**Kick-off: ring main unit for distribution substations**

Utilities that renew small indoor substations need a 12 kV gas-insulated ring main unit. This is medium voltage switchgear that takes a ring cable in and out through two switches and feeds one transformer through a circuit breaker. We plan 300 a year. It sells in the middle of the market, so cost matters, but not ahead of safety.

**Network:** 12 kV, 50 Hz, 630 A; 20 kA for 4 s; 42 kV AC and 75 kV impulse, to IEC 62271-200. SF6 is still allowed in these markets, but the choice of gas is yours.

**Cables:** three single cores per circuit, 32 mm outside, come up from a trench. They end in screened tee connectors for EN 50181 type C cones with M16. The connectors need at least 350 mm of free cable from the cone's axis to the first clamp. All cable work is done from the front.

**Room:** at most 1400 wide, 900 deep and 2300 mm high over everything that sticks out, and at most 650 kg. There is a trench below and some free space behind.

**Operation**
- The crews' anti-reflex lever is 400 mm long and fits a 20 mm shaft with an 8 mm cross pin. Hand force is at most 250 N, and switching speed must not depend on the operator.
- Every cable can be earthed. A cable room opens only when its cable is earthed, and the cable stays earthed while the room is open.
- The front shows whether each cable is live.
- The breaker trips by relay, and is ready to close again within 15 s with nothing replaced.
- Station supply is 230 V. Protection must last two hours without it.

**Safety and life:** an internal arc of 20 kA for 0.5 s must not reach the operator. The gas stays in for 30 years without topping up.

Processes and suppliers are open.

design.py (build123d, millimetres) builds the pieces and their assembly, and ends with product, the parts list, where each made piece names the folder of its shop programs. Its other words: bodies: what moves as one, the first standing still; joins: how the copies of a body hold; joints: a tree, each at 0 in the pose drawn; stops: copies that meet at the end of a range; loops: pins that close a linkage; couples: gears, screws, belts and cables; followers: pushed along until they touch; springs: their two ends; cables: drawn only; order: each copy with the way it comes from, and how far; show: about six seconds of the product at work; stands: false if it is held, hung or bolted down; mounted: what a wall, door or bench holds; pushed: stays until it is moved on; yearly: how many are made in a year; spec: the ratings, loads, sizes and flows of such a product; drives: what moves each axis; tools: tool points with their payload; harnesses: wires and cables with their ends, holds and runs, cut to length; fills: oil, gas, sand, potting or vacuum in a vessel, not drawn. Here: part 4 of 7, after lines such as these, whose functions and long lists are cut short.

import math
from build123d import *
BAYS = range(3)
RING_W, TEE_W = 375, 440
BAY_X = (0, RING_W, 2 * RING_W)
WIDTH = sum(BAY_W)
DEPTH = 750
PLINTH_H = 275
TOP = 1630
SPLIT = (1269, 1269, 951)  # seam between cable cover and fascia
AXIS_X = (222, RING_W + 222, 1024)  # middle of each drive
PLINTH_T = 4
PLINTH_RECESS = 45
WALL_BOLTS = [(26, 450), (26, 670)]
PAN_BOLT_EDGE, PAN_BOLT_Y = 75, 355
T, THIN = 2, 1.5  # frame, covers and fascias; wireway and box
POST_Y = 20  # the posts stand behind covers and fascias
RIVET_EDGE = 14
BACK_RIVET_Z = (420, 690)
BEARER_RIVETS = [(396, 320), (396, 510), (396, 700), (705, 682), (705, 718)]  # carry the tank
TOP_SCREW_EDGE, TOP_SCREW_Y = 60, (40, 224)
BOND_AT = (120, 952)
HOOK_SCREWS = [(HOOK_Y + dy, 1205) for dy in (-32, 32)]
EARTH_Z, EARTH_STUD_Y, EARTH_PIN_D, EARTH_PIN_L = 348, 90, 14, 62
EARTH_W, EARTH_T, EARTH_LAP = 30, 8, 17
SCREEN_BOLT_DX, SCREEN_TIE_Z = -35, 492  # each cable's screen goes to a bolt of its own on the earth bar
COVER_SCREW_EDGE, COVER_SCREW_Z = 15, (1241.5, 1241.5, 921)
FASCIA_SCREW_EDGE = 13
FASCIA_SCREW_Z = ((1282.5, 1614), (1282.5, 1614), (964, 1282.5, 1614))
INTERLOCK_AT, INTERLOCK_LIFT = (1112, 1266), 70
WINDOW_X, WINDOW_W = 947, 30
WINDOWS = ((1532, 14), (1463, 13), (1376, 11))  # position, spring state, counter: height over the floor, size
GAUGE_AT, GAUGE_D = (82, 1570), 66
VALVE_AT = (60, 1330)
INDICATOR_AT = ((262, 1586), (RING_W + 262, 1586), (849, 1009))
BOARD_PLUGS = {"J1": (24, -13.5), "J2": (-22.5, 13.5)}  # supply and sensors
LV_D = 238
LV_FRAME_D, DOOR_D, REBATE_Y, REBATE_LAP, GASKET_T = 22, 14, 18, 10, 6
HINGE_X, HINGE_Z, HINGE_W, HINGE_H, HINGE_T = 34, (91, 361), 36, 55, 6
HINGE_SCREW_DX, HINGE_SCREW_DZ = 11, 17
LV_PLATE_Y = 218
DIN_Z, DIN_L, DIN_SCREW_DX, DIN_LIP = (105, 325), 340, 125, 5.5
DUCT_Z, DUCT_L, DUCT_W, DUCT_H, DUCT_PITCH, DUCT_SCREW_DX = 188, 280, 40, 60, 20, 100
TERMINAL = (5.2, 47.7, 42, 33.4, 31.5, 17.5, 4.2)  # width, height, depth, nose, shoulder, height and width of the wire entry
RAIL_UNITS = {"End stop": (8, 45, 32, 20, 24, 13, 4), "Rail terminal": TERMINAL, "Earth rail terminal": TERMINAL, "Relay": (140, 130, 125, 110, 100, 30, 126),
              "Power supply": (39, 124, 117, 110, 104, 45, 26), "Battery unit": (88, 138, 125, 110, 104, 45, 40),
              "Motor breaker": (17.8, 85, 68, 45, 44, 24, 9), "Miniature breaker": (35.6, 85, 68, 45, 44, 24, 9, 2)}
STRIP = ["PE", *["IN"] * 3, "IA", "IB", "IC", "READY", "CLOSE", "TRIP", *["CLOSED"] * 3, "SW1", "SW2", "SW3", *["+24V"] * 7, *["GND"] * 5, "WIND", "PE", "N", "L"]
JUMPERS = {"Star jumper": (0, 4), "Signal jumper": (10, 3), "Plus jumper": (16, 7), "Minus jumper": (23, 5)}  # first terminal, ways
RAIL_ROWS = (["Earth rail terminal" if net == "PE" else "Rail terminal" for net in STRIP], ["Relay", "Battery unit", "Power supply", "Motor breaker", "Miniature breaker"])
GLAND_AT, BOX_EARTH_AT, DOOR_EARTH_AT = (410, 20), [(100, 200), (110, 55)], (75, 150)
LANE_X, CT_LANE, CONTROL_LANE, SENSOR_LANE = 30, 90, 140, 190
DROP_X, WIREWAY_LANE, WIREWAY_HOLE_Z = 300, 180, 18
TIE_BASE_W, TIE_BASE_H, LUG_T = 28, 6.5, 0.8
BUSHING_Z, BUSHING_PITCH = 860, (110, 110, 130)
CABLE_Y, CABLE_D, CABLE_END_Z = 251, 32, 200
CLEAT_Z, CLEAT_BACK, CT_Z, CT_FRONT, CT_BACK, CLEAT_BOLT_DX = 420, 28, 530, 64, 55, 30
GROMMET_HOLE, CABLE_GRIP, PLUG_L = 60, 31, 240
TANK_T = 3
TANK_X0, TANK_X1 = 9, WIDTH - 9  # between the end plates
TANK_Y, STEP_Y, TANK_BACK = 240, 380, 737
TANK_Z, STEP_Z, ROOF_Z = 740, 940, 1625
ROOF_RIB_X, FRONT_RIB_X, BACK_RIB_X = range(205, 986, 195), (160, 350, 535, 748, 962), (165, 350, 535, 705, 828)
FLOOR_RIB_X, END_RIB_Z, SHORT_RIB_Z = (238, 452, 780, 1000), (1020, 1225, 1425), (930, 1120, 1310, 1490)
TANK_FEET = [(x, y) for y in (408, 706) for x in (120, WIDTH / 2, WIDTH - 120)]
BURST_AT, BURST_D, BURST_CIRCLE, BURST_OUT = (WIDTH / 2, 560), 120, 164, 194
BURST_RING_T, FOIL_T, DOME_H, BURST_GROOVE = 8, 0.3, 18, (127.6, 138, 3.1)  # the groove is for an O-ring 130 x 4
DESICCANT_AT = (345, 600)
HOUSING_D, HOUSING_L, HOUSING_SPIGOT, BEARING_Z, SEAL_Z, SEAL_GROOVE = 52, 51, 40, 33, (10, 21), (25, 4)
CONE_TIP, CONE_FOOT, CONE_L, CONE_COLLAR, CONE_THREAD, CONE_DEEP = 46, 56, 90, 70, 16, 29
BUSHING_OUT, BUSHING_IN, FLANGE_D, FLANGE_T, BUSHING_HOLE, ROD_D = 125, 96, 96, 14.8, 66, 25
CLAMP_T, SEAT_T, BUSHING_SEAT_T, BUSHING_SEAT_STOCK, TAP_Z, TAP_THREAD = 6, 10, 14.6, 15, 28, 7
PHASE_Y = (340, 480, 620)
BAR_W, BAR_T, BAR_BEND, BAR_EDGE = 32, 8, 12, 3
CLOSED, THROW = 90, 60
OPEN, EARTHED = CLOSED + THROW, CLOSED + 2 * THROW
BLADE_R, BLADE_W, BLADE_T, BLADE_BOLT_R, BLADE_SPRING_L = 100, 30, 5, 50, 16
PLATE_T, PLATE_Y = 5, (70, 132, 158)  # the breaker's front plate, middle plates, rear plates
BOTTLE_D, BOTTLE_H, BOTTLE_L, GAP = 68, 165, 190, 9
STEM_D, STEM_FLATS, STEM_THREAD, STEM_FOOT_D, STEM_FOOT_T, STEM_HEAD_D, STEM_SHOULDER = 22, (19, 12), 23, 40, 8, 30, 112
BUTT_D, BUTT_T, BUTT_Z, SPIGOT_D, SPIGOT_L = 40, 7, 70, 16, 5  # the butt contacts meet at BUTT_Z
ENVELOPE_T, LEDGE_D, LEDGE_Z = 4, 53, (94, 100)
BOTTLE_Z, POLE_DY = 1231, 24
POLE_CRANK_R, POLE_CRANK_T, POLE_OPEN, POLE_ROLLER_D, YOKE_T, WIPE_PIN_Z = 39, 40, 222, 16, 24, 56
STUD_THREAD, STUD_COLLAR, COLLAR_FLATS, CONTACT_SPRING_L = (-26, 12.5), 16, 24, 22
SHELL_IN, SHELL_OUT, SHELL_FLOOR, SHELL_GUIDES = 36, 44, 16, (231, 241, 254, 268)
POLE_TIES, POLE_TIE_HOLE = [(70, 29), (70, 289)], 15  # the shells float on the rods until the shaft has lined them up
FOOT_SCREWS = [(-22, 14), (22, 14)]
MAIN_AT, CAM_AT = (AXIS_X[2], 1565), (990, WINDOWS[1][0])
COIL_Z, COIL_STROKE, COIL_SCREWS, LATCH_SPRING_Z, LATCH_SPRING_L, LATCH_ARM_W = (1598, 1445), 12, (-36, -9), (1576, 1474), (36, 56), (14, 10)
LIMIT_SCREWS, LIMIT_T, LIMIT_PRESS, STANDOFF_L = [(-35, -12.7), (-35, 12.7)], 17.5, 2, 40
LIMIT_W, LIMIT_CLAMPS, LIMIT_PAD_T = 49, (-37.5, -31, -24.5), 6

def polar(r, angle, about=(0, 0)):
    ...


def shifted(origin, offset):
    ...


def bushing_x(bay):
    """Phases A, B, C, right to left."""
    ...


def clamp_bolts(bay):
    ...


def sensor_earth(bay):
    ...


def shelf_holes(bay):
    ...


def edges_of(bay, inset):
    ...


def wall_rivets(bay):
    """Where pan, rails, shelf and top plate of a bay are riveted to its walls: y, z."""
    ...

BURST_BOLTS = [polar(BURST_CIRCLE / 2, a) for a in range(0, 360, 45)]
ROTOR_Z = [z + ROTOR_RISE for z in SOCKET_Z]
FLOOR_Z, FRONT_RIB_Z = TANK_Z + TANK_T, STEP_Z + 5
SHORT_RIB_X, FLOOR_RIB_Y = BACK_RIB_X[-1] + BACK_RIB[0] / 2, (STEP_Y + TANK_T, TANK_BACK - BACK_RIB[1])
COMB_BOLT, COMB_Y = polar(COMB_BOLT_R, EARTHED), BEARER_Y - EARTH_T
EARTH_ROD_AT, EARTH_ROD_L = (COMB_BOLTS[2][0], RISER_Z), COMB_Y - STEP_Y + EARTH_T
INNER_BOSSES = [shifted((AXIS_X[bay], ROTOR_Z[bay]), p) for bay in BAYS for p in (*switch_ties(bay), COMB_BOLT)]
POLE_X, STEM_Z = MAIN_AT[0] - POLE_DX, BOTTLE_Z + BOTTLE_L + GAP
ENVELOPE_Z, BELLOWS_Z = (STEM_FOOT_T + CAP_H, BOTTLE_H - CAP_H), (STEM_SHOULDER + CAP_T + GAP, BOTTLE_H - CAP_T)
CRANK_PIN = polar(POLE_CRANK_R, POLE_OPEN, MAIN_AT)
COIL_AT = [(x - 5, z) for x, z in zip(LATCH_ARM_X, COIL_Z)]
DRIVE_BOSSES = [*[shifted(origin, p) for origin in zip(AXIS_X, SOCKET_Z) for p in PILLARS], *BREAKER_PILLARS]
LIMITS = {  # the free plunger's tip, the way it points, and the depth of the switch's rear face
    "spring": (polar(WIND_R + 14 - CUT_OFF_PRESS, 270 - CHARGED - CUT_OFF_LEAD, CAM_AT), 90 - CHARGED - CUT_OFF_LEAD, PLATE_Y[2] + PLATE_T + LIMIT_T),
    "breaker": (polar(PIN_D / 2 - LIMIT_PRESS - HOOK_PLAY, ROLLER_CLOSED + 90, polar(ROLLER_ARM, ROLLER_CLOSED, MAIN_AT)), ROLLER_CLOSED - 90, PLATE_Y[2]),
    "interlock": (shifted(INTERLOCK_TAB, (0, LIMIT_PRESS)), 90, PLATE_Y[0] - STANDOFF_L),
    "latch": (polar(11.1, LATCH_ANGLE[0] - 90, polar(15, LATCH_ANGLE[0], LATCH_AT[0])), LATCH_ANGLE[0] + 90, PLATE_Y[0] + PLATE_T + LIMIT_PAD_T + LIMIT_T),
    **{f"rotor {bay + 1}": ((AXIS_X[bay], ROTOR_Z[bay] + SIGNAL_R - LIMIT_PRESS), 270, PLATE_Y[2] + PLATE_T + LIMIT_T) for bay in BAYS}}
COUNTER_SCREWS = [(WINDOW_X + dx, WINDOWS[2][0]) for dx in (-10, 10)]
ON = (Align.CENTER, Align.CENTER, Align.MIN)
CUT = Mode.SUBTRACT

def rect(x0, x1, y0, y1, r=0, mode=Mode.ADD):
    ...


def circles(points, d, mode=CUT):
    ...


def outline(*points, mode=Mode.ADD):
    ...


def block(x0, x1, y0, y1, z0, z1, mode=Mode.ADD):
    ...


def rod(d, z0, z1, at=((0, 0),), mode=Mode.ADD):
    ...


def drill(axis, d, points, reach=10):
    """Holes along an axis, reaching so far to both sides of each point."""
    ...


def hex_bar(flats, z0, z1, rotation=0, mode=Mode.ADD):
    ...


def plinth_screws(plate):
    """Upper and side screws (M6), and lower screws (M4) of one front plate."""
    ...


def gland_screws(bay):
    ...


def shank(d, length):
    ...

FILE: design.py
def make_limit_case():
    """The plunger's tip lies at x = 0 and points along +x."""
    with BuildPart() as case:
        with BuildSketch():
            rect(-43, -19, -LIMIT_W / 2, LIMIT_W / 2, 2)
            circles(LIMIT_SCREWS, 4.3)
        extrude(amount=LIMIT_T)
        with BuildSketch(Plane.YZ.offset(-19)):
            circles([(0, LIMIT_T / 2)], 12, Mode.ADD)
        extrude(amount=10)
        drill("X", 8.1, [(0, 0, LIMIT_T / 2)], 26)
        drill("Y", 3.5, [(x, -LIMIT_W / 2, LIMIT_T / 2) for x in LIMIT_CLAMPS], 8)  # wire entries
    return case.part


def make_limit_plunger():
    with BuildPart() as plunger:
        rod(8, -22, 0)
        fillet(plunger.edges().sort_by(Axis.Z)[-1], 3.5)
    return plunger.part


def make_standoff():
    with BuildPart() as standoff:
        hex_bar(7, 0, STANDOFF_L)
        shank(4, 6)
        rod(4, STANDOFF_L - 12, STANDOFF_L, mode=CUT)
    return standoff.part


def make_counter():
    with BuildPart() as counter:
        Box(WINDOW_W + 4, 18, PLATE_Y[0] - 3, align=ON)
        rod(4, 0, 7, [(x - WINDOW_X, 0) for x, _ in COUNTER_SCREWS], CUT)
    return counter.part


def hinge_leaf(side):
    """About the pin, with the leaf's back on y = HINGE_T."""
    with BuildSketch(Plane.XZ) as leaf:
        rect(side, side * HINGE_W / 2, -HINGE_H / 2, HINGE_H / 2, 2)
    extrude(leaf.sketch, -HINGE_T)
    drill("Y", 4, [(side * HINGE_SCREW_DX, HINGE_T, s * HINGE_SCREW_DZ) for s in (-1, 1)], 5)


def make_hinge_fixed_leaf():
    with BuildPart() as leaf:
        hinge_leaf(-1)
        rod(11.6, -HINGE_H / 2, HINGE_H / 2)
        rod(12.2, -13.1, 13.1, mode=CUT)
        rod(5, -14, 14)
    return leaf.part


def make_hinge_moving_leaf():
    with BuildPart() as leaf:
        hinge_leaf(1)
        rod(12.2, -HINGE_H / 2, HINGE_H / 2, mode=CUT)
        rod(11.6, -13, 13)
        block(1, 8, 0, HINGE_T, -13, 13)
        rod(5.1, -13, 13, mode=CUT)
    return leaf.part


def make_lock_housing():
    with BuildPart() as housing:
        with BuildSketch() as plan:
            rect(-22, 18, -15.5, 15.5)
            fillet(plan.vertices().group_by(Axis.X)[-1], 15)
            fillet(plan.vertices().group_by(Axis.X)[0], 7)
        extrude(amount=7)
        fillet(housing.edges().group_by(Axis.Z)[-1], 2)
        with BuildSketch():
            Circle(11)
            Rectangle(20, 24, mode=Mode.INTERSECT)
        extrude(amount=-REBATE_Y - THIN + 0.1)
        drill("Z", 12.1, [(0, 0, 0)], 30)
    return housing.part


def make_lock_plug():
    with BuildPart() as plug:
        rod(24, 7, 15)
        fillet(plug.edges().sort_by(Axis.Z)[-1], 2)
        rod(13, 12, 15, mode=CUT)
        block(-1, 1, -4.5, 4.5, 8, 12, CUT)
        rod(12, -REBATE_Y - THIN, 7)
        block(-4, 4, -4, 4, -REBATE_Y - THIN - 3, 0)
    return plug.part


def make_lock_nut():
    with BuildPart() as nut:
        hex_bar(27, 0, 5)
        rod(22, 0, 5, mode=CUT)
    return nut.part


def make_lock_cam():
    with BuildPart() as cam:
        with BuildSketch():
            rect(-10, 45, -9.5, 9.5, 4)
            Rectangle(8, 8, mode=CUT)
        extrude(amount=3)
        chamfer(cam.faces().sort_by(Axis.Z)[0].outer_wire().edges(), 2.6)  # draws the door onto its gasket
    return cam.part


def make_hat_rail():
    """EN 60715, 35 x 7.5."""
    half = [(17.5, 7.5), (12.5, 7.5), (12.5, 1), (0, 1), (0, 0), (13.5, 0), (13.5, 6.5), (17.5, 6.5)]
    with BuildPart() as rail:
        with BuildSketch(Plane.YZ):
            for s in (-1, 1):
                outline(*[(s * y, z) for y, z in half])
        extrude(amount=DIN_L / 2, both=True)
        with BuildSketch():
            with GridLocations(25, 0, 13, 1):
                SlotOverall(15, 5.3)
        extrude(amount=1, mode=CUT)
    return rail.part

def make_rail_device(w, h, depth, nose, shoulder, entry, mouth, poles=1):
    """A unit for the 35 mm rail, with its back on z = 0."""
    with BuildPart() as device:
        with BuildSketch(Plane.YZ):
            rect(-h / 2, h / 2, 0, DIN_LIP + shoulder)
            rect(-nose / 2, nose / 2, DIN_LIP, DIN_LIP + depth)
            rect(-16, 16, 0, DIN_LIP, mode=CUT)
            rect(-17.6, 17.6, DIN_LIP - 1.2, DIN_LIP, mode=CUT)
        extrude(amount=w / 2, both=True)
        with Locations((0, 0, DIN_LIP + entry)):  # wire entries, above and below
            with GridLocations(w / poles, h, poles, 2):
                Box(mouth, 16, 6, mode=CUT)
    return device.part


def make_rail_terminal():
    with BuildPart() as terminal:
        add(make_rail_device(*TERMINAL))
        block(-1.25, 1.25, -0.5, 0.5, DIN_LIP + TERMINAL[2] - 16, DIN_LIP + TERMINAL[2], CUT)  # shaft for a jumper
    return terminal.part


def make_jumper(name):
    ways = JUMPERS[name][1]
    with BuildPart() as jumper:
        Box(ways * TERMINAL[0] - 1, 3, 4, align=ON)
        with GridLocations(TERMINAL[0], 0, ways, 1):
            Box(2.5, 1, 15, align=(Align.CENTER, Align.CENTER, Align.MAX))
    return jumper.part


def make_wire_duct():
    with BuildPart() as duct:
        Box(DUCT_L, DUCT_W, DUCT_H, align=ON)
        block(-DUCT_L / 2, DUCT_L / 2, 1.5 - DUCT_W / 2, DUCT_W / 2 - 1.5, 2, DUCT_H, CUT)
        with Locations((0, 0, 10)):
            with GridLocations(DUCT_PITCH, 0, 13, 1):
                Box(12, DUCT_W, DUCT_H, align=ON, mode=CUT)
        drill("Z", 4.5, [(s * DUCT_SCREW_DX, 0, 0) for s in (-1, 1)])
        add(make_duct_cover(), mode=CUT)
    return duct.part


def make_duct_cover():
    with BuildPart() as cover:
        block(-DUCT_L / 2, DUCT_L / 2, -DUCT_W / 2 - 1.2, DUCT_W / 2 + 1.2, DUCT_H - 5, DUCT_H + 1.2)
        block(-DUCT_L / 2, DUCT_L / 2, -DUCT_W / 2, DUCT_W / 2, DUCT_H - 3.5, DUCT_H, CUT)
        block(-DUCT_L / 2, DUCT_L / 2, 0.6 - DUCT_W / 2, DUCT_W / 2 - 0.6, 0, DUCT_H, CUT)
    return cover.part


# Layout: where each copy stands, what it moves with, what it is joined to, and how it gets there

PLACES, BODIES, JOINS = {}, {"frame": []}, []
FRONT, REAR, LEFT, RIGHT, ABOVE, BELOW = [0, -1, 0], [0, 1, 0], [-1, 0, 0], [1, 0, 0], [0, 0, 1], [0, 0, -1]
PHASES = "ABC"
KINDS = ("Ring", "Ring", "Tee")
SIDES = {"earth": -1, "switch": 1}
LATCHES = ("close", "trip")


def front(point, y, angle=0):
    """The piece's z points at the viewer; point is x and z, and angle turns it anticlockwise as seen."""
    return Pos(point[0], y, point[1]) * Rot(90, 0, 0) * Rot(0, 0, angle)


def back(point, y, angle=0):
    return front(point, y, angle) * Rot(180, 0, 0)


def across(point, y, angle):
    """The piece's z points along the angle, as seen from the front."""
    return Pos(point[0], y, point[1]) * Rot(0, 90 - angle, 0)


def down(x, y, z):
    return Pos(x, y, z) * Rot(180, 0, 0)


def toward(angle):
    x, z = polar(1, angle)
    return [x, 0, z]


def at(piece, places, body="frame", **joined):
    """Sets copies of a piece and gives their names. weld=, press= and the like name one copy for all, or one for each."""
    known, places = PLACES.setdefault(piece, []), places if isinstance(places, list) else [places]
    names = [f"{piece}-{len(known) + k + 1}" for k in range(len(places))]
    known += places
    BODIES.setdefault(body, []).extend(names)
    for kind, others in joined.items():
        JOINS.extend([name, others[k * len(others) // len(names)], kind] for k, name in enumerate(names))
    return names


def join(kind, firsts, seconds):
    JOINS.extend([a, b, kind] for a in firsts for b in seconds)


def put(names, way=None, travel=None, **more):
    return {"put": names, **({"from": way, "travel": travel} if way else {}), **more}


def group(name, steps, way=None, travel=None, **more):
    return [{"group": name, "steps": steps}, put(["@" + name], way, travel, **more)]


def cross_pin(point, y, body, hub):
    return at("Cross pin", across((point[0] - 20, point[1]), y, 0), body, press=hub)


# Wiring. Each harness is written from its source outward, and "along" points that way.

HARNESSES, TIE_BASES = [], {}
CONTROL_WIRE, CT_WIRE, SENSOR_WIRE = ("1.5 mm2", 3), ("2.5 mm2", 3.7), ("0.75 mm2", 2.3)  # size, diameter
PHASE_COLOURS = ("yellow", "green", "red")
BOX_FLOOR = TOP + THIN


def tie(host, point, normal, along, wires, kind=CONTROL_WIRE):
    """A cable tie round so many wires, on a base that is stuck to the host."""
    base = at("Tie base", Plane(point, along, normal).location, glue=[host])
    TIE_BASES.setdefault(host, {}).setdefault(tuple(normal), []).extend(base)
    return {"tie": base[0], "at": list(Vector(point) + Vector(normal) * (TIE_BASE_H + 0.6 * kind[1] * math.sqrt(wires))), "along": along}


def tie_steps(hosts):
    return [put(names, list(normal), 30) for host in hosts for normal, names in TIE_BASES.get(host, {}).items()]


def wall_tie(bay, y, z, *bundle):
    return tie(f"Left partition-{bay}" if bay else "Left wall-1", (BAY_X[bay] + T, y, z), RIGHT, *bundle)


def top_tie(x, y, side, *bundle):
    bay = min(int(x // RING_W), 2)
    return tie(f"Ring top plate-{bay + 1}" if bay < 2 else "Tee top plate-1", (x, y, TOP if side == ABOVE else TOP - T), side, *bundle)


def through(x, y, z, way):
    """Leads a bundle up (1) or down (-1) through a grommet."""
    return [x, y, z - T / 2 - 8 * way], [x, y, z - T / 2 + 8 * way]


def wire_end(on, by, point, out, row=RIGHT, pitch=None):
    return {"on": on, "by": by, "at": list(point), "out": out, "row": row, **({"pitch": pitch} if pitch else {})}


def board_end(bay, ref):
    x, z = shifted(INDICATOR_AT[bay], BOARD_PLUGS[ref])
    return {"board": f"Indicator board-{bay + 1}", "ref": ref, "out": REAR}, [x, 70, z]


def rail_x(row, k):
    widths = [RAIL_UNITS[name][0] for name in RAIL_ROWS[row]]
    return BAY_X[2] + (TEE_W - sum(widths) + widths[k]) / 2 + sum(widths[:k])


def rail_end(row, k, out, dx=0, pitch=TERMINAL[0]):
    """Ferrules in the upper or lower entries of a unit on a rail."""
    name = RAIL_ROWS[row][k]
    _, h, _, _, _, entry, *_ = RAIL_UNITS[name]
    point = rail_x(row, k) + dx, LV_PLATE_Y - 7.5 - entry, TOP + DIN_Z[row] + out[2] * h / 2
    return wire_end(f"{name}-{RAIL_ROWS[row][:k + 1].count(name)}", "ferrule", point, out, RIGHT, pitch)


def strip_end(first, ways, out):
    return rail_end(0, first + ways // 2, out, (ways % 2 - 1) * TERMINAL[0] / 2)


def limit_end(name):
    """Common, normally closed, normally open."""
    tip, angle, y = LIMITS[name]
    number = (list(LIMITS).index(name) + len(BAYS)) % len(LIMITS) + 1
    x, z = polar(LIMIT_W / 2, angle - 90, polar(LIMIT_CLAMPS[1], angle, tip))
    pins = {pin: list(Vector(x, y - LIMIT_T / 2, z) + Vector(toward(angle)) * (u - LIMIT_CLAMPS[1])) for pin, u in zip(("NC", "COM", "NO"), LIMIT_CLAMPS)}
    return {**wire_end(f"Limit case-{number}", "ferrule", pins["COM"], toward(angle - 90), toward(angle)), "pins": pins}


def free_length(start, guides, end, dressed):
    """Of an easy curve from one end or hold to the next, or of wires bent at each guide, in whole millimetres."""
    ways = [Vector(node["along"]) if "along" in node else Vector(node["out"]) * s for node, s in ((start, 1), (end, -1))]
    stiff = [{"ferrule": 5, "ring": 11}.get(node.get("by", "tie").split()[0], 0) for node in (start, end)]
    points = [Vector(start["at"]) + ways[0] * stiff[0], *map(Vector, guides), Vector(end["at"]) - ways[1] * stiff[1]]
    if dressed:
        return round(sum((b - a).length for a, b in zip(points, points[1:])) - 2 * len(guides))
    return math.ceil(1.01 * Edge.make_spline(points, ways).length)


def harness(name, after, ends, holds, runs, wires, cables=None, **dress):
    """A run names its ends and holds; between two of them may stand a free length, and points that guide it."""
    nodes, laid = {**ends, **holds}, []
    for run in runs:
        stops, via = [k for k, item in enumerate(run) if isinstance(item, str)], [run[0]]
        for a, b in zip(stops, stops[1:]):
            length = [] if isinstance(run[a + 1], int) else [free_length(nodes[run[a]], run[a + 1:b], nodes[run[b]], "dressed" in dress)]
            via += length + run[a + 1:b + 1]
        laid.append({"via": via, **dress})
    HARNESSES.append({"name": name, "after": after, "ends": ends, "holds": holds, "runs": laid, "wires": wires, **({"cables": cables} if cables else {})})


def sensor_harness(bay):
    """From the bushings' screens to the voltage indicator, which shows "dead" only while the pilot wire's loop is closed."""
    x0, phases, face = BAY_X[bay], bushing_x(bay), STEP_Y - FLANGE_T - CLAMP_T
    plate, earth = f"{KINDS[bay]} clamp plate-{bay % 2 + 1}", shifted((phases[1], BUSHING_Z), sensor_earth(bay))
    plug, behind = board_end(bay, "J2")
    ends = {phase: wire_end(f"Screen tap-{3 * bay + k + 1}", "ring M4", (phases[k], STEP_Y - TAP_Z, BUSHING_Z - CONE_COLLAR / 2), LEFT, BELOW) for k, phase in enumerate(PHASES)}
    ends |= {"earth": wire_end(plate, "ring M4", (earth[0], face, earth[1]), BELOW, FRONT), "plug": plug}
    holds = {f"plate {k}": tie(plate, (phases[k] + 28, face, BUSHING_Z - 51), FRONT, LEFT, k, SENSOR_WIRE) for k in (1, 2)}
    holds |= {"low": wall_tie(bay, 290, 765, FRONT, 5, SENSOR_WIRE), "riser": wall_tie(bay, SENSOR_LANE, 870, ABOVE, 5, SENSOR_WIRE),
              "drive room": wall_tie(bay, SENSOR_LANE, SPLIT[bay] + 60, ABOVE, 5, SENSOR_WIRE)}
    shelf_way = [*through(x0 + LANE_X, SENSOR_LANE, SPLIT[bay], 1), "drive room"]
    if bay < 2:
        holds |= {"shelf": wall_tie(bay, SENSOR_LANE, SPLIT[bay] - 100, ABOVE, 5, SENSOR_WIRE), "high": wall_tie(bay, 120, 1550, ABOVE, 5, SENSOR_WIRE),
                  "top": top_tie(x0 + 130, 120, BELOW, RIGHT, 5, SENSOR_WIRE)}
        trunk = ["shelf", *shelf_way, "high", [x0 + 40, 120, TOP - 22], "top", 200, [behind[0], 115, TOP - 45], behind, "plug"]
    else:
        trunk = [*shelf_way, 260, [x0 + 50, 160, SPLIT[bay] + 125], behind, "plug"]
    harness(f"Sensors {bay + 1}", "Rear panel-1", ends, holds,
            [["A", "plate 1", "plate 2", "low", "riser", *trunk], ["B", "plate 2"], ["C", "low"], ["earth", "low"]],
            [*[[f"U{phase}", f"{phase}.1", f"plug.{k + 1}", f"{SENSOR_WIRE[0]} {PHASE_COLOURS[k]}", 0.001] for k, phase in enumerate(PHASES)],
             ["GND", "earth.1", "plug.4", f"{SENSOR_WIRE[0]} green-yellow", 0.001], ["GND>PILOT", "earth.1", "plug.5", f"{SENSOR_WIRE[0]} white", 0.001]], cover="braid")


def screen_harnesses(bay):
    """The screen's lead runs back down along its cable, so that a current transformer does not count it."""
    for k, x in enumerate(bushing_x(bay)):
        n, y = 3 * bay + k + 1, CABLE_Y + CABLE_D / 2 + 4.4
        ends = {"screen": wire_end(f"Tee plug-{n}", "lead", (x, y, BUSHING_Z - PLUG_L), BELOW),
                "bar": wire_end("Earth bar-1", "ring M8", (x + SCREEN_BOLT_DX, STEP_Y - EARTH_T, EARTH_Z), ABOVE, FRONT)}
        harness(f"Screen earth {bay + 1}{PHASES[k]}", "Plug cap-1", ends, {"cable": {"tie": f"Cable tail-{n}", "at": [x, y, SCREEN_TIE_Z], "along": BELOW}},
                [["screen", "cable", [x - 10, CABLE_Y + 72, CLEAT_Z + 30], "bar"]], [["PE", "screen.1", "bar.1", "16 mm2 flex green-yellow"]])


def transformer_harness():
    x, face = BAY_X[2] + LANE_X, CABLE_Y - CT_FRONT
    ends = {phase: wire_end(f"Current transformer-{k + 1}", "ferrule", (u, face + 6, CT_Z + 14), ABOVE, RIGHT, 10) for k, (phase, u) in enumerate(zip(PHASES, bushing_x(2)))}
    holds = {f"wall {k + 1}": wall_tie(2, CT_LANE, z, BELOW, 6, CT_WIRE) for k, z in enumerate((1560, 1300, 1020, 870, 640))}
    holds |= {f"core {k + 1}": tie(f"Current transformer-{k + 1}", (bushing_x(2)[k], face, CT_Z), FRONT, RIGHT, 2 * k, CT_WIRE) for k in (1, 2)}
    holds["floor"] = tie("Box floor-1", (x + 65, CT_LANE, BOX_FLOOR), ABOVE, LEFT, 6, CT_WIRE)
    over = [[u - 30, face, CT_Z + 48] for u in bushing_x(2)]
    harness("Transformers", "@low-voltage box", {"strip": strip_end(1, 6, BELOW), **ends}, holds,
            [["strip", [900, 135, TOP + 42], "floor", [x + 20, CT_LANE, TOP + 24], *through(x, CT_LANE, TOP, -1), "wall 1", "wall 2", "wall 3",
              *through(x, CT_LANE, SPLIT[2], -1), "wall 4", "wall 5", "core 3", "core 2", over[0], "A"], ["core 3", over[1], "B"], ["wall 5", "C"]],
            [wire for k, phase in enumerate(PHASES) for wire in ([f"I{phase}", f"strip.{k + 4}", f"{phase}.1", f"{CT_WIRE[0]} {PHASE_COLOURS[k]}", 1],
                                                                  ["IN", f"strip.{k + 1}", f"{phase}.2", f"{CT_WIRE[0]} black", 1])], cover="braid")


def control_harness():
    x, y, behind = BAY_X[2] + LANE_X, CONTROL_LANE, PLATE_Y[0] + PLATE_T
    plugs = [board_end(bay, "J1") for bay in BAYS]
    ends = {"signals": strip_end(STRIP.index("READY"), 9, BELOW), "plus": strip_end(*JUMPERS["Plus jumper"], BELOW), "minus": strip_end(STRIP.index("GND"), 6, BELOW),
            "motor": wire_end("Motor case-1", "lead", (INTERLOCK_AT[0], 215, INTERLOCK_AT[1] - 26), BELOW, REAR, 4),
            "counter": wire_end("Counter-1", "lead", (WINDOW_X - WINDOW_W / 2 - 2, 58, WINDOWS[2][0]), LEFT, ABOVE, 4)}
    ends |= {name: wire_end(f"Coil frame-{k + 1}", "lead", (COIL_AT[k][0] - 8, behind + 24, COIL_Z[k]), REAR, ABOVE, 4) for k, name in enumerate(LATCHES)}
    ends |= {name: limit_end(name) for name in LIMITS} | {f"lamps {bay + 1}": plugs[bay][0] for bay in BAYS}
    ends["rotor 3"]["after"] = "@rear plate 3"  # the breaker drive covers it later
    holds = {f"floor {k + 1}": tie("Box floor-1", (u, 165, BOX_FLOOR), ABOVE, LEFT, n) for k, (u, n) in enumerate(((990, 6), (935, 13), (860, 22)))}
    holds |= {f"wall {k + 1}": wall_tie(2, y, z, BELOW, n) for k, (z, n) in enumerate(((1575, 14), (1440, 8), (1300, 6), (1150, 2)))}
    holds |= {f"top {k + 1}": top_tie(u, v, BELOW, RIGHT, n) for k, (u, v, n) in enumerate(((885, 125, 7), (1000, 125, 5), (1110, 125, 2), (870, 48, 2), (1020, 48, 2)))}
    holds |= {f"tank {k + 1}": tie("Tank front-1", (u, TANK_Y, 1185), FRONT, RIGHT, n) for k, (u, n) in enumerate(((860, 4), (1060, 2)))}
    holds |= {f"wireway {k + 1}": top_tie(u, WIREWAY_LANE, ABOVE, LEFT, n) for k, (u, n) in enumerate(((720, 8), (540, 4), (350, 4)))}
    holds |= {"rear plate": tie("Breaker rear plate-1", (900, PLATE_Y[2] + PLATE_T, 1550), REAR, RIGHT, 3),
              "front plate": tie("Breaker front plate-1", (880, PLATE_Y[0], WINDOWS[2][0]), FRONT, RIGHT, 2),
              "slider": tie("Breaker front plate-1", (1157, PLATE_Y[0], 1530), FRONT, BELOW, 2),
              "right side": tie("Breaker rear plate-1", (1142, PLATE_Y[2], 1540), FRONT, BELOW, 2)}
    runs = [["minus", "floor 1", "floor 2", "floor 3", [x + 24, y + 4, TOP + 26], *through(x, y, TOP, -1), "wall 1", "wall 2", "wall 3", "wall 4",
             290, [plugs[2][1][0], 140, 1060], plugs[2][1], "lamps 3"], ["plus", "floor 2"], ["signals", "floor 3"],
            ["wall 1", [x + 20, 130, 1550], "top 1", "top 2", "top 3", "right side", [1130, 138, 1488], "trip"], ["top 1", "close"], ["top 2", "breaker"],
            ["wall 1", [x + 20, 105, 1545], "top 4", "top 5", [1130, 52, 1600], "slider", [1172, 50, 1470], [1166, 32, 1433], "interlock"],
            ["wall 1", [x + 30, 165, 1540], "rear plate", "spring"], ["wall 1", [x + 25, 110, 1528], [880, 92, 1492], "latch"],
            ["wall 2", [835, 66, 1380], "front plate", "counter"], ["wall 3", "tank 1", "tank 2", "motor"], ["tank 1", [930, 205, 1187], [990, 180, 1185], "rotor 3"],
            ["floor 3", [BAY_X[2], WIREWAY_LANE, TOP + WIREWAY_HOLE_Z], "wireway 1", "wireway 2", "wireway 3"]]
    for bay, source in enumerate(("wireway 3", "wireway 1")):
        drop, name = BAY_X[bay] + DROP_X, f"bay {bay + 1}"
        holds[name] = top_tie(drop - 70, WIREWAY_LANE, BELOW, LEFT, 4)
        runs += [[source, [drop + 16, WIREWAY_LANE, TOP + 20], *through(drop, WIREWAY_LANE, TOP, -1), [drop - 20, WIREWAY_LANE, TOP - 24], name,
                  [drop - 150, WIREWAY_LANE, 1555], f"rotor {bay + 1}"], [name, 270, [drop - 80, 140, 1570], plugs[bay][1], f"lamps {bay + 1}"]]
    wires = [("WIND", "minus.6", "interlock.COM", 2.2), ("FREE", "interlock.NO", "spring.COM", 2.2), ("SPENT", "spring.NC", "latch.COM", 2.2),
             ("MOTOR", "latch.NC", "motor.1", 2.2), ("GND", "minus.1", "motor.2", 2.2),
             ("READY", "signals.1", "spring.NO", 0.5), ("CLOSE", "signals.2", "close.1", 0.5), ("OPEN", "close.2", "breaker.NC", 0.5),
             ("TRIP", "signals.3", "trip.1", 0.5), ("CLOSED", "signals.4", "trip.2", 0.5), ("CLOSED", "signals.5", "breaker.NO", 0.5), ("GND", "minus.2", "breaker.COM", 0.5),
             ("+24V", "plus.1", "counter.1", 0.05), ("CLOSED", "signals.6", "counter.2", 0.05)]
    for n in (1, 2, 3):
        wires += [("+24V", f"plus.{n + 1}", f"lamps {n}.1", 0.03), ("GND", f"minus.{n + 2}", f"lamps {n}.2", 0.03),
                  ("+24V", f"plus.{n + 4}", f"rotor {n}.COM", 0.01), (f"SW{n}", f"signals.{n + 6}", f"rotor {n}.NO", 0.01)]
    harness("Control", "@low-voltage box", ends, holds, runs, [[net, a, b, wire_of(net), amps] for net, a, b, amps in wires], cover="ties")


def wire_of(net):
    currents = dict(zip(("IA", "IB", "IC", "IN"), (*PHASE_COLOURS, "black")))
    colours = {"+24V": "red", "GND": "black", "L": "brown", "L1": "brown", "N": "blue", "N1": "blue", "DC+": "red", "DC-": "black", "PE": "green-yellow"}
    return f"{CT_WIRE[0]} {currents[net]}" if net in currents else f"{CONTROL_WIRE[0]} {colours.get(net, 'grey')}"


def panel_link(name, start, end, nets, amps, guides, holds=None, **dress):
    harness(name, "End stop-4", {"from": start, "to": end}, holds or {}, [["from", *guides, "to"]],
            [[net, f"from.{k + 1}", f"to.{k + 1}", wire_of(net), amps] for k, net in enumerate(nets)], **dress)


def duct_link(name, start, end, nets, amps, slots, depth):
    """In by one slot of the duct, counted from its middle, and out by another."""
    (x0, x1), y, z = [BAY_X[2] + TEE_W / 2 + k * DUCT_PITCH for k in slots], LV_PLATE_Y - depth, TOP + DUCT_Z
    guides = [[x0, y, z - start["out"][2] * (DUCT_W / 2 + 12)], [x0, y, z], [x1, y, z], [x1, y, z + DUCT_W / 2 + 12]]
    panel_link(name, start, end, nets, amps, guides, dressed=True)


def box_harnesses():
    poles = RAIL_UNITS["Miniature breaker"][0] / 2
    for name, first, dx, slots, depth in (("Relay currents", 3, -32, (-3, -6), 22), ("Relay outputs", 7, -4, (-2, -5), 36), ("Relay inputs", 13, 26, (0, -3), 48)):
        duct_link(name, strip_end(first, 4, ABOVE), rail_end(1, 0, BELOW, dx), STRIP[first:first + 4], 1, slots, depth)
    duct_link("Relay return", strip_end(26, 1, ABOVE), rail_end(1, 0, BELOW, 54), ["GND"], 0.2, (3, -2), 14)
    duct_link("Control feed", strip_end(22, 2, ABOVE), rail_end(1, 1, BELOW, -12), ["+24V", "GND"], 5, (2, 0), 26)
    duct_link("Motor feed", strip_end(28, 1, ABOVE), rail_end(1, 3, BELOW), ["WIND"], 2.2, (3, 6), 32)
    duct_link("Supply earth", strip_end(29, 1, ABOVE), rail_end(1, 2, BELOW, -8), ["PE"], 0, (4, 2), 40)
    duct_link("Supply input", rail_end(1, 4, BELOW, 0, poles), rail_end(1, 2, BELOW, 5), ["N1", "L1"], 1, (6, 4), 48)
    panel_link("Supply output", rail_end(1, 2, ABOVE, -5), rail_end(1, 1, ABOVE), ["DC+", "DC-"], 6, [[1023, 165, TOP + 424]])
    panel_link("Motor supply", rail_end(1, 2, ABOVE, 8), rail_end(1, 3, ABOVE), ["DC+"], 2.2, [[1076, 176, TOP + 412]])
    panel_link("Mains", strip_end(30, 2, ABOVE), rail_end(1, 4, ABOVE, 0, poles), ["N", "L"], 1,
               [[1070, 195, TOP + DUCT_Z - DUCT_W / 2], [1110, 200, TOP + DUCT_Z], "wall", [1140, 195, TOP + 410]],
               {"wall": tie("Box body-1", (1165, LV_D - THIN, TOP + 300), FRONT, ABOVE, 2)})
    x, z = shifted((BAY_X[2], TOP), GLAND_AT)
    harness("Station supply", "@low-voltage box", {"station": {"by": "open", "at": [x, LV_D + 80, z], "out": FRONT}, "strip": strip_end(29, 3, BELOW)},
            {"gland": {"by": "Gland-1", "at": [x, LV_D + 8, z], "along": FRONT}}, [["station", "gland", [x - 35, 185, z], [1075, 190, z + 5], "strip"]], [],
            [{"kind": "3x1.5 cable", "d": 7.1, "from": "station", "to": "strip", "cores": [[net, str(k + 1), str(k + 1), wire_of(net).split()[-1], 1] for k, net in enumerate(STRIP[29:])]}])
    studs = [wire_end(f"Earth stud-{k + 1}", "ring M6", (BAY_X[2] + u, v, BOX_FLOOR + 1), out, ABOVE) for k, ((u, v), out) in enumerate(zip(BOX_EARTH_AT, (RIGHT, LEFT)))]
    door = wire_end("Earth stud-3", "ring M6", (BAY_X[2] + DOOR_EARTH_AT[0], THIN + 1, TOP + DOOR_EARTH_AT[1]), BELOW, REAR)
    harness("Box earth", "@low-voltage box", {"strip": strip_end(0, 1, BELOW), "stud": studs[0]}, {}, [["strip", "stud"]], [["PE", "strip.1", "stud.1", "2.5 mm2 green-yellow"]])
    harness("Door bond", "@box door", {"box": studs[1], "door": door}, {}, [["box", 250, [795, 65, TOP + 50], [820, 35, TOP + 95], "door"]], [["PE", "box.1", "door.1", "4 mm2 flex green-yellow"]])


def earth_stud_steps(places, host, way, body="frame"):
    return [put(at("Earth stud", places, body, weld=host), way, 30), put(at("Lock washer M6", [p * Pos(Z=1 + LUG_T) for p in places], body), way, 30),
            put(at("Nut M6", [p * Pos(Z=2.6 + LUG_T) for p in places], body), way, 30)]


def deck_steps(piece, bay, z, holes):
    plate = at(piece, Pos(BAY_X[bay], 0, z))
    return [put(plate), put(at("Grommet", [Pos(BAY_X[bay] + x, y, z) for x, y in holes], snap=plate), ABOVE, 20), *tie_steps(plate)]


def plinth_steps():
    turned = Pos(WIDTH, DEPTH) * Rot(0, 0, 180)
    sides = at("Plinth side", [Pos(), turned])
    members = at("Plinth front", Pos()) + at("Plinth bulkhead", Pos()) + at("Plinth rear", turned)
    join("weld", members, sides)
    corners = [Pos(PLINTH_T, 19), Pos(WIDTH - PLINTH_T, 19) * Rot(0, 0, 180)]
    face = PLINTH_RECESS - T
    return [put(sides[:1]), put(members, RIGHT, 60), put(sides[1:], RIGHT, 60),
            put(at("Plinth cleat", [Pos(Z=PLINTH_T) * p for p in corners], weld=sides), FRONT, 50),
            put(at("Plinth tab", [Pos(Z=PLINTH_H - PLINTH_T) * p for p in corners], weld=sides), FRONT, 50),
            put(at("Long plinth plate", front((0, 0), PLINTH_RECESS)), FRONT, 60),
            put(at("Short plinth plate", front((0, 0), PLINTH_RECESS)), FRONT, 60),
            put(at("Plinth screw", [front(p, face) for k in (0, 1) for p in plinth_screws(k)[0]]), FRONT, 60),
            put(at("Screw M4", [front(p, face) for k in (0, 1) for p in plinth_screws(k)[1]]), FRONT, 60)]


def wall_steps(piece, bay, side):
    x = edges_of(bay, 0)[side]
    wall = at(piece, Pos(x))
    points = [(edges_of(bay, COVER_SCREW_EDGE)[side], COVER_SCREW_Z[bay]), *[(edges_of(bay, FASCIA_SCREW_EDGE)[side], z) for z in FASCIA_SCREW_Z[bay]]]
    standoffs = at("Clinch standoff", [front(p, POST_Y + T) for p in points], press=wall)
    return group(f"wall {2 * bay + side + 1}", [put(wall), put(standoffs, path=[[0, 25, 0], [40 - 80 * side, 0, 0]]), *tie_steps(wall)], RIGHT if x else ABOVE, WIDTH - x + 50)


def wall_rivet_steps(top):
    steps = []
    for k, x in enumerate((*BAY_X, WIDTH)):
        left, right = [wall_rivets(bay) if bay in BAYS else [] for bay in (k - 1, k)]
        names = []
        for y, z in sorted({p for p in left + right if (p[1] > SPLIT[0]) == top}):
            inner = 0 < k < 3
            layers = 1 + inner + ((y, z) in left) + ((y, z) in right)
            head = x - inner * T * (1 + ((y, z) in left))
            names += at({2: "Rivet", 3: "Middle rivet", 4: "Long rivet"}[layers], across((head, z), y, 180 * (k < 3)))
        steps.append(put(names, LEFT if k < 3 else RIGHT, 40))
    return steps


def rail_steps(bay):
    piece, y = f"{KINDS[bay]} rail", CABLE_Y + CLEAT_BACK
    bolts = [x + s * CLEAT_BOLT_DX for x in bushing_x(bay) for s in (-1, 1)]
    steps = group(f"cleat rail {bay + 1}", [
        put(at(piece, Pos(BAY_X[bay], y, CLEAT_Z))),
        put(at("Cable cleat", [Pos(x, CABLE_Y, CLEAT_Z) for x in bushing_x(bay)]), FRONT, 20),
        put(at("Bolt M6", [back((x, CLEAT_Z), y + T) for x in bolts]), REAR, 60)], RIGHT, WIDTH)
    if bay == 2:
        steps += group("transformer rail", [
            put(at(piece, Pos(BAY_X[bay], CABLE_Y + CT_BACK, CT_Z))),
            put(at("Current transformer", [Pos(x, CABLE_Y, CT_Z) for x in bushing_x(bay)]), FRONT, 20),
            put(at("Bolt M6", [back((x, CT_Z), CABLE_Y + CT_BACK + T) for x in bolts]), REAR, 70),
            *tie_steps(["Current transformer-2", "Current transformer-3"])], RIGHT, WIDTH)
    return steps


def frame_bolt_steps(points, out_of_channel, sheets=1):
    return [put(at("Frame bolt", [Pos(*p, PLINTH_H + sheets * T) for p in points]), ABOVE, 1400),
            put(at("Flange nut", [down(*p, PLINTH_H - PLINTH_T) for p in points]), path=[[0, 0, -20], out_of_channel, [0, 0, -PLINTH_H]])]


def frame_steps():
    steps = []
    for bay, kind in enumerate(KINDS):
        pan, plate = at(f"{kind} pan", Pos(BAY_X[bay], 0, PLINTH_H)), at(f"{kind} gland plate", Pos(BAY_X[bay], 0, PLINTH_H + T))
        steps += [*wall_steps("Left partition" if bay else "Left wall", bay, 0),
                  put(pan, RIGHT, WIDTH),
                  put(plate, ABOVE, 1400),
                  *frame_bolt_steps([(x, PAN_BOLT_Y) for x in edges_of(bay, PAN_BOLT_EDGE)], [0, -60, 0], 2),
                  put(at("Screw M4", [Pos(*p, PLINTH_H + 2 * T) for p in gland_screws(bay)]), ABOVE, 1400),
                  put(at("Cable grommet", [Pos(x, CABLE_Y, PLINTH_H + T) for x in bushing_x(bay)], snap=plate), ABOVE, 1400),
                  *rail_steps(bay),
                  *group(f"shelf {bay + 1}", deck_steps(f"{kind} shelf", bay, SPLIT[bay], shelf_holes(bay)), RIGHT, WIDTH),
                  *wall_steps("Right partition" if bay < 2 else "Right wall", bay, 1)]
    return [*steps, *wall_rivet_steps(top=False),
            *frame_bolt_steps(WALL_BOLTS, [60, 0, 0]),
            *frame_bolt_steps([(WIDTH - x, y) for x, y in WALL_BOLTS], [-60, 0, 0]),
            *group("earth bar", [put(at("Earth bar", Pos(Z=EARTH_Z))), put(at("Earth terminal", across((0, EARTH_Z), EARTH_STUD_Y, 180), solder=["Earth bar-1"]), LEFT, 30)],
                   path=[[EARTH_PIN_L + 14, 0, 0], [0, 330, 0], [0, 0, 1400]]),
            put(at("Back wall", Pos()), ABOVE, 1400),
            put(at("Rear rail", Pos()), ABOVE, 1000),
            put(at("Rivet", [across((0, z), y, 180) for y, z in BEARER_RIVETS]), LEFT, 20),
            put(at("Rivet", [across((WIDTH, z), y, 0) for y, z in BEARER_RIVETS]), RIGHT, 20),
            put(at("Rivet", [back((x + s * RIVET_EDGE, z), STEP_Y + T) for x in BAY_X[1:] for s in (-1, 1) for z in BACK_RIVET_Z]), REAR, 200),
            put(at("Lever hook", Pos()), LEFT, 20),
            put(at("Hook screw", [across((T, z), y, 0) for y, z in HOOK_SCREWS]), path=[[40, 0, 0], [0, -200, 0]]),
            put(at("Bond screw", across((0, BOND_AT[1]), BOND_AT[0], 180)), LEFT, 20),
            put(at("Nut M4", across((T, BOND_AT[1]), BOND_AT[0], 0)), path=[[40, 0, 0], [0, -200, 0]])]


def tank_steps():
    """The weldment, with its back left open."""
    inside, ribs_y = TANK_Y + TANK_T, (TANK_Y + TANK_T + TANK_BACK) / 2
    wall, roof, floor = at("Tank front", Pos()), at("Tank roof", Pos(Z=ROOF_Z)), at("Tank floor", Pos(Z=TANK_Z))
    ends = at("Tank end", [Pos(TANK_X0 - TANK_T), Pos(TANK_X1)])
    join("weld", roof + floor, wall)
    join("weld", ends, wall + roof + floor)
    steps = [put(wall),
             put(at("Seal housing", [front(p, TANK_Y) for p in (*zip(AXIS_X, ROTOR_Z), MAIN_AT)], weld=wall), FRONT, 20),
             put(at("Gas pipe", [front(p, TANK_Y) for p in (GAUGE_AT, VALVE_AT)], weld=wall), FRONT, 60),
             put(at("Drive boss", [front(p, TANK_Y) for p in DRIVE_BOSSES], weld=wall), FRONT, 200),
             put(at("Inner boss", [back(p, inside) for p in INNER_BOSSES], weld=wall), REAR, 200),
             put(at("Front rib", [back((x, (FRONT_RIB_Z + ROOF_Z) / 2), inside, 90) for x in FRONT_RIB_X], weld=wall), REAR, 200),
             *[put(at(f"{KINDS[bay]} bushing seat", front((bushing_x(bay)[1], BUSHING_Z), STEP_Y), weld=wall), FRONT, 400) for bay in BAYS],
             *group("earth rod", [put(at("Earth rod", front(EARTH_ROD_AT, COMB_Y))),
                                  put(at("Earth collar", front(EARTH_ROD_AT, STEP_Y), braze=["Earth rod-1"], weld=wall), FRONT, 20)], FRONT, 700),
             *group("roof", [put(roof), put(at("Cross rib", [Pos(x, ribs_y, ROOF_Z + TANK_T) * Rot(0, 0, 90) for x in ROOF_RIB_X], weld=roof), ABOVE, 20),
                             put(at("Nut plate", [down(x, TOP_SCREW_Y[1], ROOF_Z) for x in edges_of(2, TOP_SCREW_EDGE)], weld=roof), BELOW, 20)], ABOVE, 20),
             *group("floor", [put(floor),
                              put(at("Floor rib", [Pos(x, sum(FLOOR_RIB_Y) / 2, FLOOR_Z) * Rot(0, 0, 90) for x in FLOOR_RIB_X], weld=floor), ABOVE, 20),
                              put(at("Long stud", Pos(*DESICCANT_AT, TANK_Z + TANK_T), weld=floor), ABOVE, 40),
                              put(at("Burst seat", down(*BURST_AT, TANK_Z), weld=floor), BELOW, 20),
                              put(at("Short stud", [down(*p, TANK_Z) for p in TANK_FEET], weld=floor), BELOW, 20)], BELOW, 40)]
    for k, x in enumerate((TANK_X0, TANK_X1)):
        ribs = at("Cross rib", [across((x, z), ribs_y, 180 * k) * Rot(0, 0, 90) for z in END_RIB_Z], weld=ends[k:k + 1])
        steps += group(f"end {k + 1}", [put(ends[k:k + 1]), put(ribs, LEFT if k else RIGHT, 20)], RIGHT if k else LEFT, 40)
    return steps


def bushing_steps(bay):
    steps, middle = [], (bushing_x(bay)[1], BUSHING_Z)
    for phase, x in zip(PHASES, bushing_x(bay)):
        place = front((x, BUSHING_Z), STEP_Y)
        body = at("Bushing", place)
        inserts = at("Bushing rod", place) + at("Bushing screen", place) + at("Screen tap", down(x, STEP_Y - TAP_Z, BUSHING_Z))
        join("overmould", body, inserts)
        steps += group(f"bushing {bay + 1}{phase}", [put(inserts[:1]), put(inserts[1:2], FRONT, 160), put(inserts[2:], BELOW, 20), put(body, FRONT, 240),
                                                      put(at("Bushing seal", place * Pos(Z=1.55)), REAR, 110)], FRONT, 450)
    plate = at(f"{KINDS[bay]} clamp plate", front(middle, STEP_Y - FLANGE_T))
    return [*steps, *group(f"clamp plate {bay + 1}", [put(plate), *tie_steps(plate)], FRONT, 350),
            put(at("Tap screw", [down(x, STEP_Y - TAP_Z, BUSHING_Z - CONE_COLLAR / 2 - LUG_T) for x in bushing_x(bay)]), path=[[0, 0, -12], [0, -350, 0]]),
            put(at("Tap screw", front(shifted(middle, sensor_earth(bay)), STEP_Y - FLANGE_T - CLAMP_T - LUG_T)), FRONT, 350),
            put(at("Clamp bolt", [front(shifted(middle, p), STEP_Y - FLANGE_T - CLAMP_T) for p in clamp_bolts(bay)]), FRONT, 350)]


def fitting_steps():
    seat = down(*BURST_AT, TANK_Z - SEAT_T)
    return [put(TIE_BASES["Tank front-1"][tuple(FRONT)], FRONT, 220),
            put(at("Shaft seal", [front(p, TANK_Y - z) for p in (*zip(AXIS_X, ROTOR_Z), MAIN_AT) for z in SEAL_Z]), FRONT, 200),
            *[step for bay in BAYS for step in bushing_steps(bay)],
            put(at("Burst seal", seat * Pos(Z=-BURST_GROOVE[2] / 2)), BELOW, 30),
            put(at("Bursting disc", seat), BELOW, 30),
            put(at("Burst ring", seat * Pos(Z=FOIL_T)), BELOW, 30),
            put(at("Burst bolt", [seat * Pos(*p, FOIL_T + BURST_RING_T) for p in BURST_BOLTS]), BELOW, 30)]


def interrupter_steps(name, place):
    """It stands open."""
    body, lifted = f"contact {name}", place * Pos(Z=GAP)
    fixed, envelope, moving = at("Fixed stem", place), at("Envelope", place), at("Moving stem", lifted, body)
    caps = at("End cap", [place * Pos(Z=STEM_FOOT_T), place * down(0, 0, BOTTLE_H)], braze=envelope)
    join("braze", caps[:1], fixed)
    stack = [caps[:1], envelope, at("Vapour shield", place * Pos(Z=LEDGE_Z[1]), braze=envelope), at("Fixed contact", place * Pos(Z=BUTT_Z), braze=fixed),
             at("Moving contact", lifted * down(0, 0, BUTT_Z), body, braze=moving), moving, at("Bellows cup", lifted * Pos(Z=STEM_SHOULDER), body, braze=moving),
             at("Bellows", place * Pos(Z=BELLOWS_Z[0]), braze=caps[1:]), caps[1:]]
    return [*group(f"bottle {name}", [put(fixed), *[put(layer, ABOVE, 120) for layer in stack]]),
            put(at("Stem guide", place * Pos(Z=BOTTLE_H), glue=caps[1:]), ABOVE, 80)]

def pole_steps(phase):
    x, y, name = POLE_X, PHASE_Y[phase] + POLE_DY, PHASES[phase]
    stem, push, base = f"contact {name}", f"push rod {name}", Pos(x, y, STEM_Z + BAR_T)
    shell, push_rod, crank = at("Pole shell", Pos(x, y, BOTTLE_Z)), at("Push rod", base, push), at("Pole crank", front(MAIN_AT, y), "breaker")
    return [put(shell),
            put(at("Bush 20", front(MAIN_AT, y - SHELL_OUT), glue=shell), FRONT, 20),
            put(at("Bush 20", back(MAIN_AT, y + SHELL_OUT), glue=shell), REAR, 20),
            put(at("Pole contact", front((AXIS_X[2], ROTOR_Z[2]), PHASE_Y[phase] + BAR_T / 2, CLOSED)), LEFT, 90),
            put(at("Foot screw", [down(x + u, y + v, BOTTLE_Z - BAR_T - SHELL_FLOOR) for u, v in FOOT_SCREWS]), BELOW, 50),
            *group(f"interrupter {name}", interrupter_steps(name, Pos(x, y, BOTTLE_Z)), LEFT, 90),
            put(at("Stem bolt", down(x, y, BOTTLE_Z - BAR_T)), BELOW, 80),
            put(at("Braid ferrule", Pos(x, y, STEM_Z), stem), LEFT, 70),
            *group(f"stud {name}", [put(at("Drive stud", base, stem)), put(at("Nut M10", base, stem), BELOW, 40)], ABOVE, 190),
            put(at("Contact spring", base * Pos(Z=STUD_COLLAR), stem), ABOVE, 150),
            *group(push, [put(push_rod), put(at("Wear plate", Pos(CRANK_PIN[0] - 5, y, CRANK_PIN[1] - POLE_ROLLER_D / 2 - 0.1), push, glue=push_rod), FRONT, 30),
                          put(at("Pole roller", front(CRANK_PIN, y + YOKE_T / 2), "breaker"), FRONT, 30), put(crank, ABOVE, 60),
                          put(at("Fork pin", front(CRANK_PIN, y + POLE_CRANK_T / 2), "breaker", press=crank, glue=crank), FRONT, 50)], ABOVE, 150),
            put(at("Wipe pin", across((x - 16, STEM_Z + BAR_T + WIPE_PIN_Z), y, 0), push, press=push_rod), LEFT, 70)]


def breaker_module_steps():
    steps = []
    for phase, y in enumerate(PHASE_Y):
        steps += group(f"pole {PHASES[phase]}", pole_steps(phase), REAR, 100)
        if phase < 2:
            steps.append(put(at("Phase insulator", [back(shifted((AXIS_X[2], BOTTLE_Z), p), y + BAR_T / 2) for p in POLE_TIES]), REAR, 100))
    shaft = at("Breaker shaft", back(MAIN_AT, 0), "breaker")
    return [*steps, put(shaft, FRONT, 400), put([pin for y in PHASE_Y for pin in cross_pin(MAIN_AT, y + POLE_DY, "breaker", shaft)], LEFT, 180)]


def blade_steps(bay, phase):
    centre, y, rotor = (AXIS_X[bay], ROTOR_Z[bay]), PHASE_Y[phase], f"rotor {bay + 1}"
    bolt, face = polar(BLADE_BOLT_R, OPEN, centre), BAR_T / 2 + BLADE_T
    return [put(at(f"{KINDS[bay]} feeder {PHASES[phase]}", front(centre, y + BAR_T / 2))),
            put(at("Blade", front(centre, y - BAR_T / 2, OPEN), rotor), FRONT, 200),
            put(at("Blade screw", front(bolt, y - face), rotor), FRONT, 200),
            put(at("Blade spacer", back(bolt, y - BAR_T / 2), rotor), REAR, 200),
            put(at("Blade", front(centre, y + face, OPEN), rotor), REAR, 200),
            put(at("Blade spring", back(bolt, y + face), rotor), REAR, 200),
            put(at("Blade nut", back(bolt, y + face + BLADE_SPRING_L), rotor), REAR, 200)]
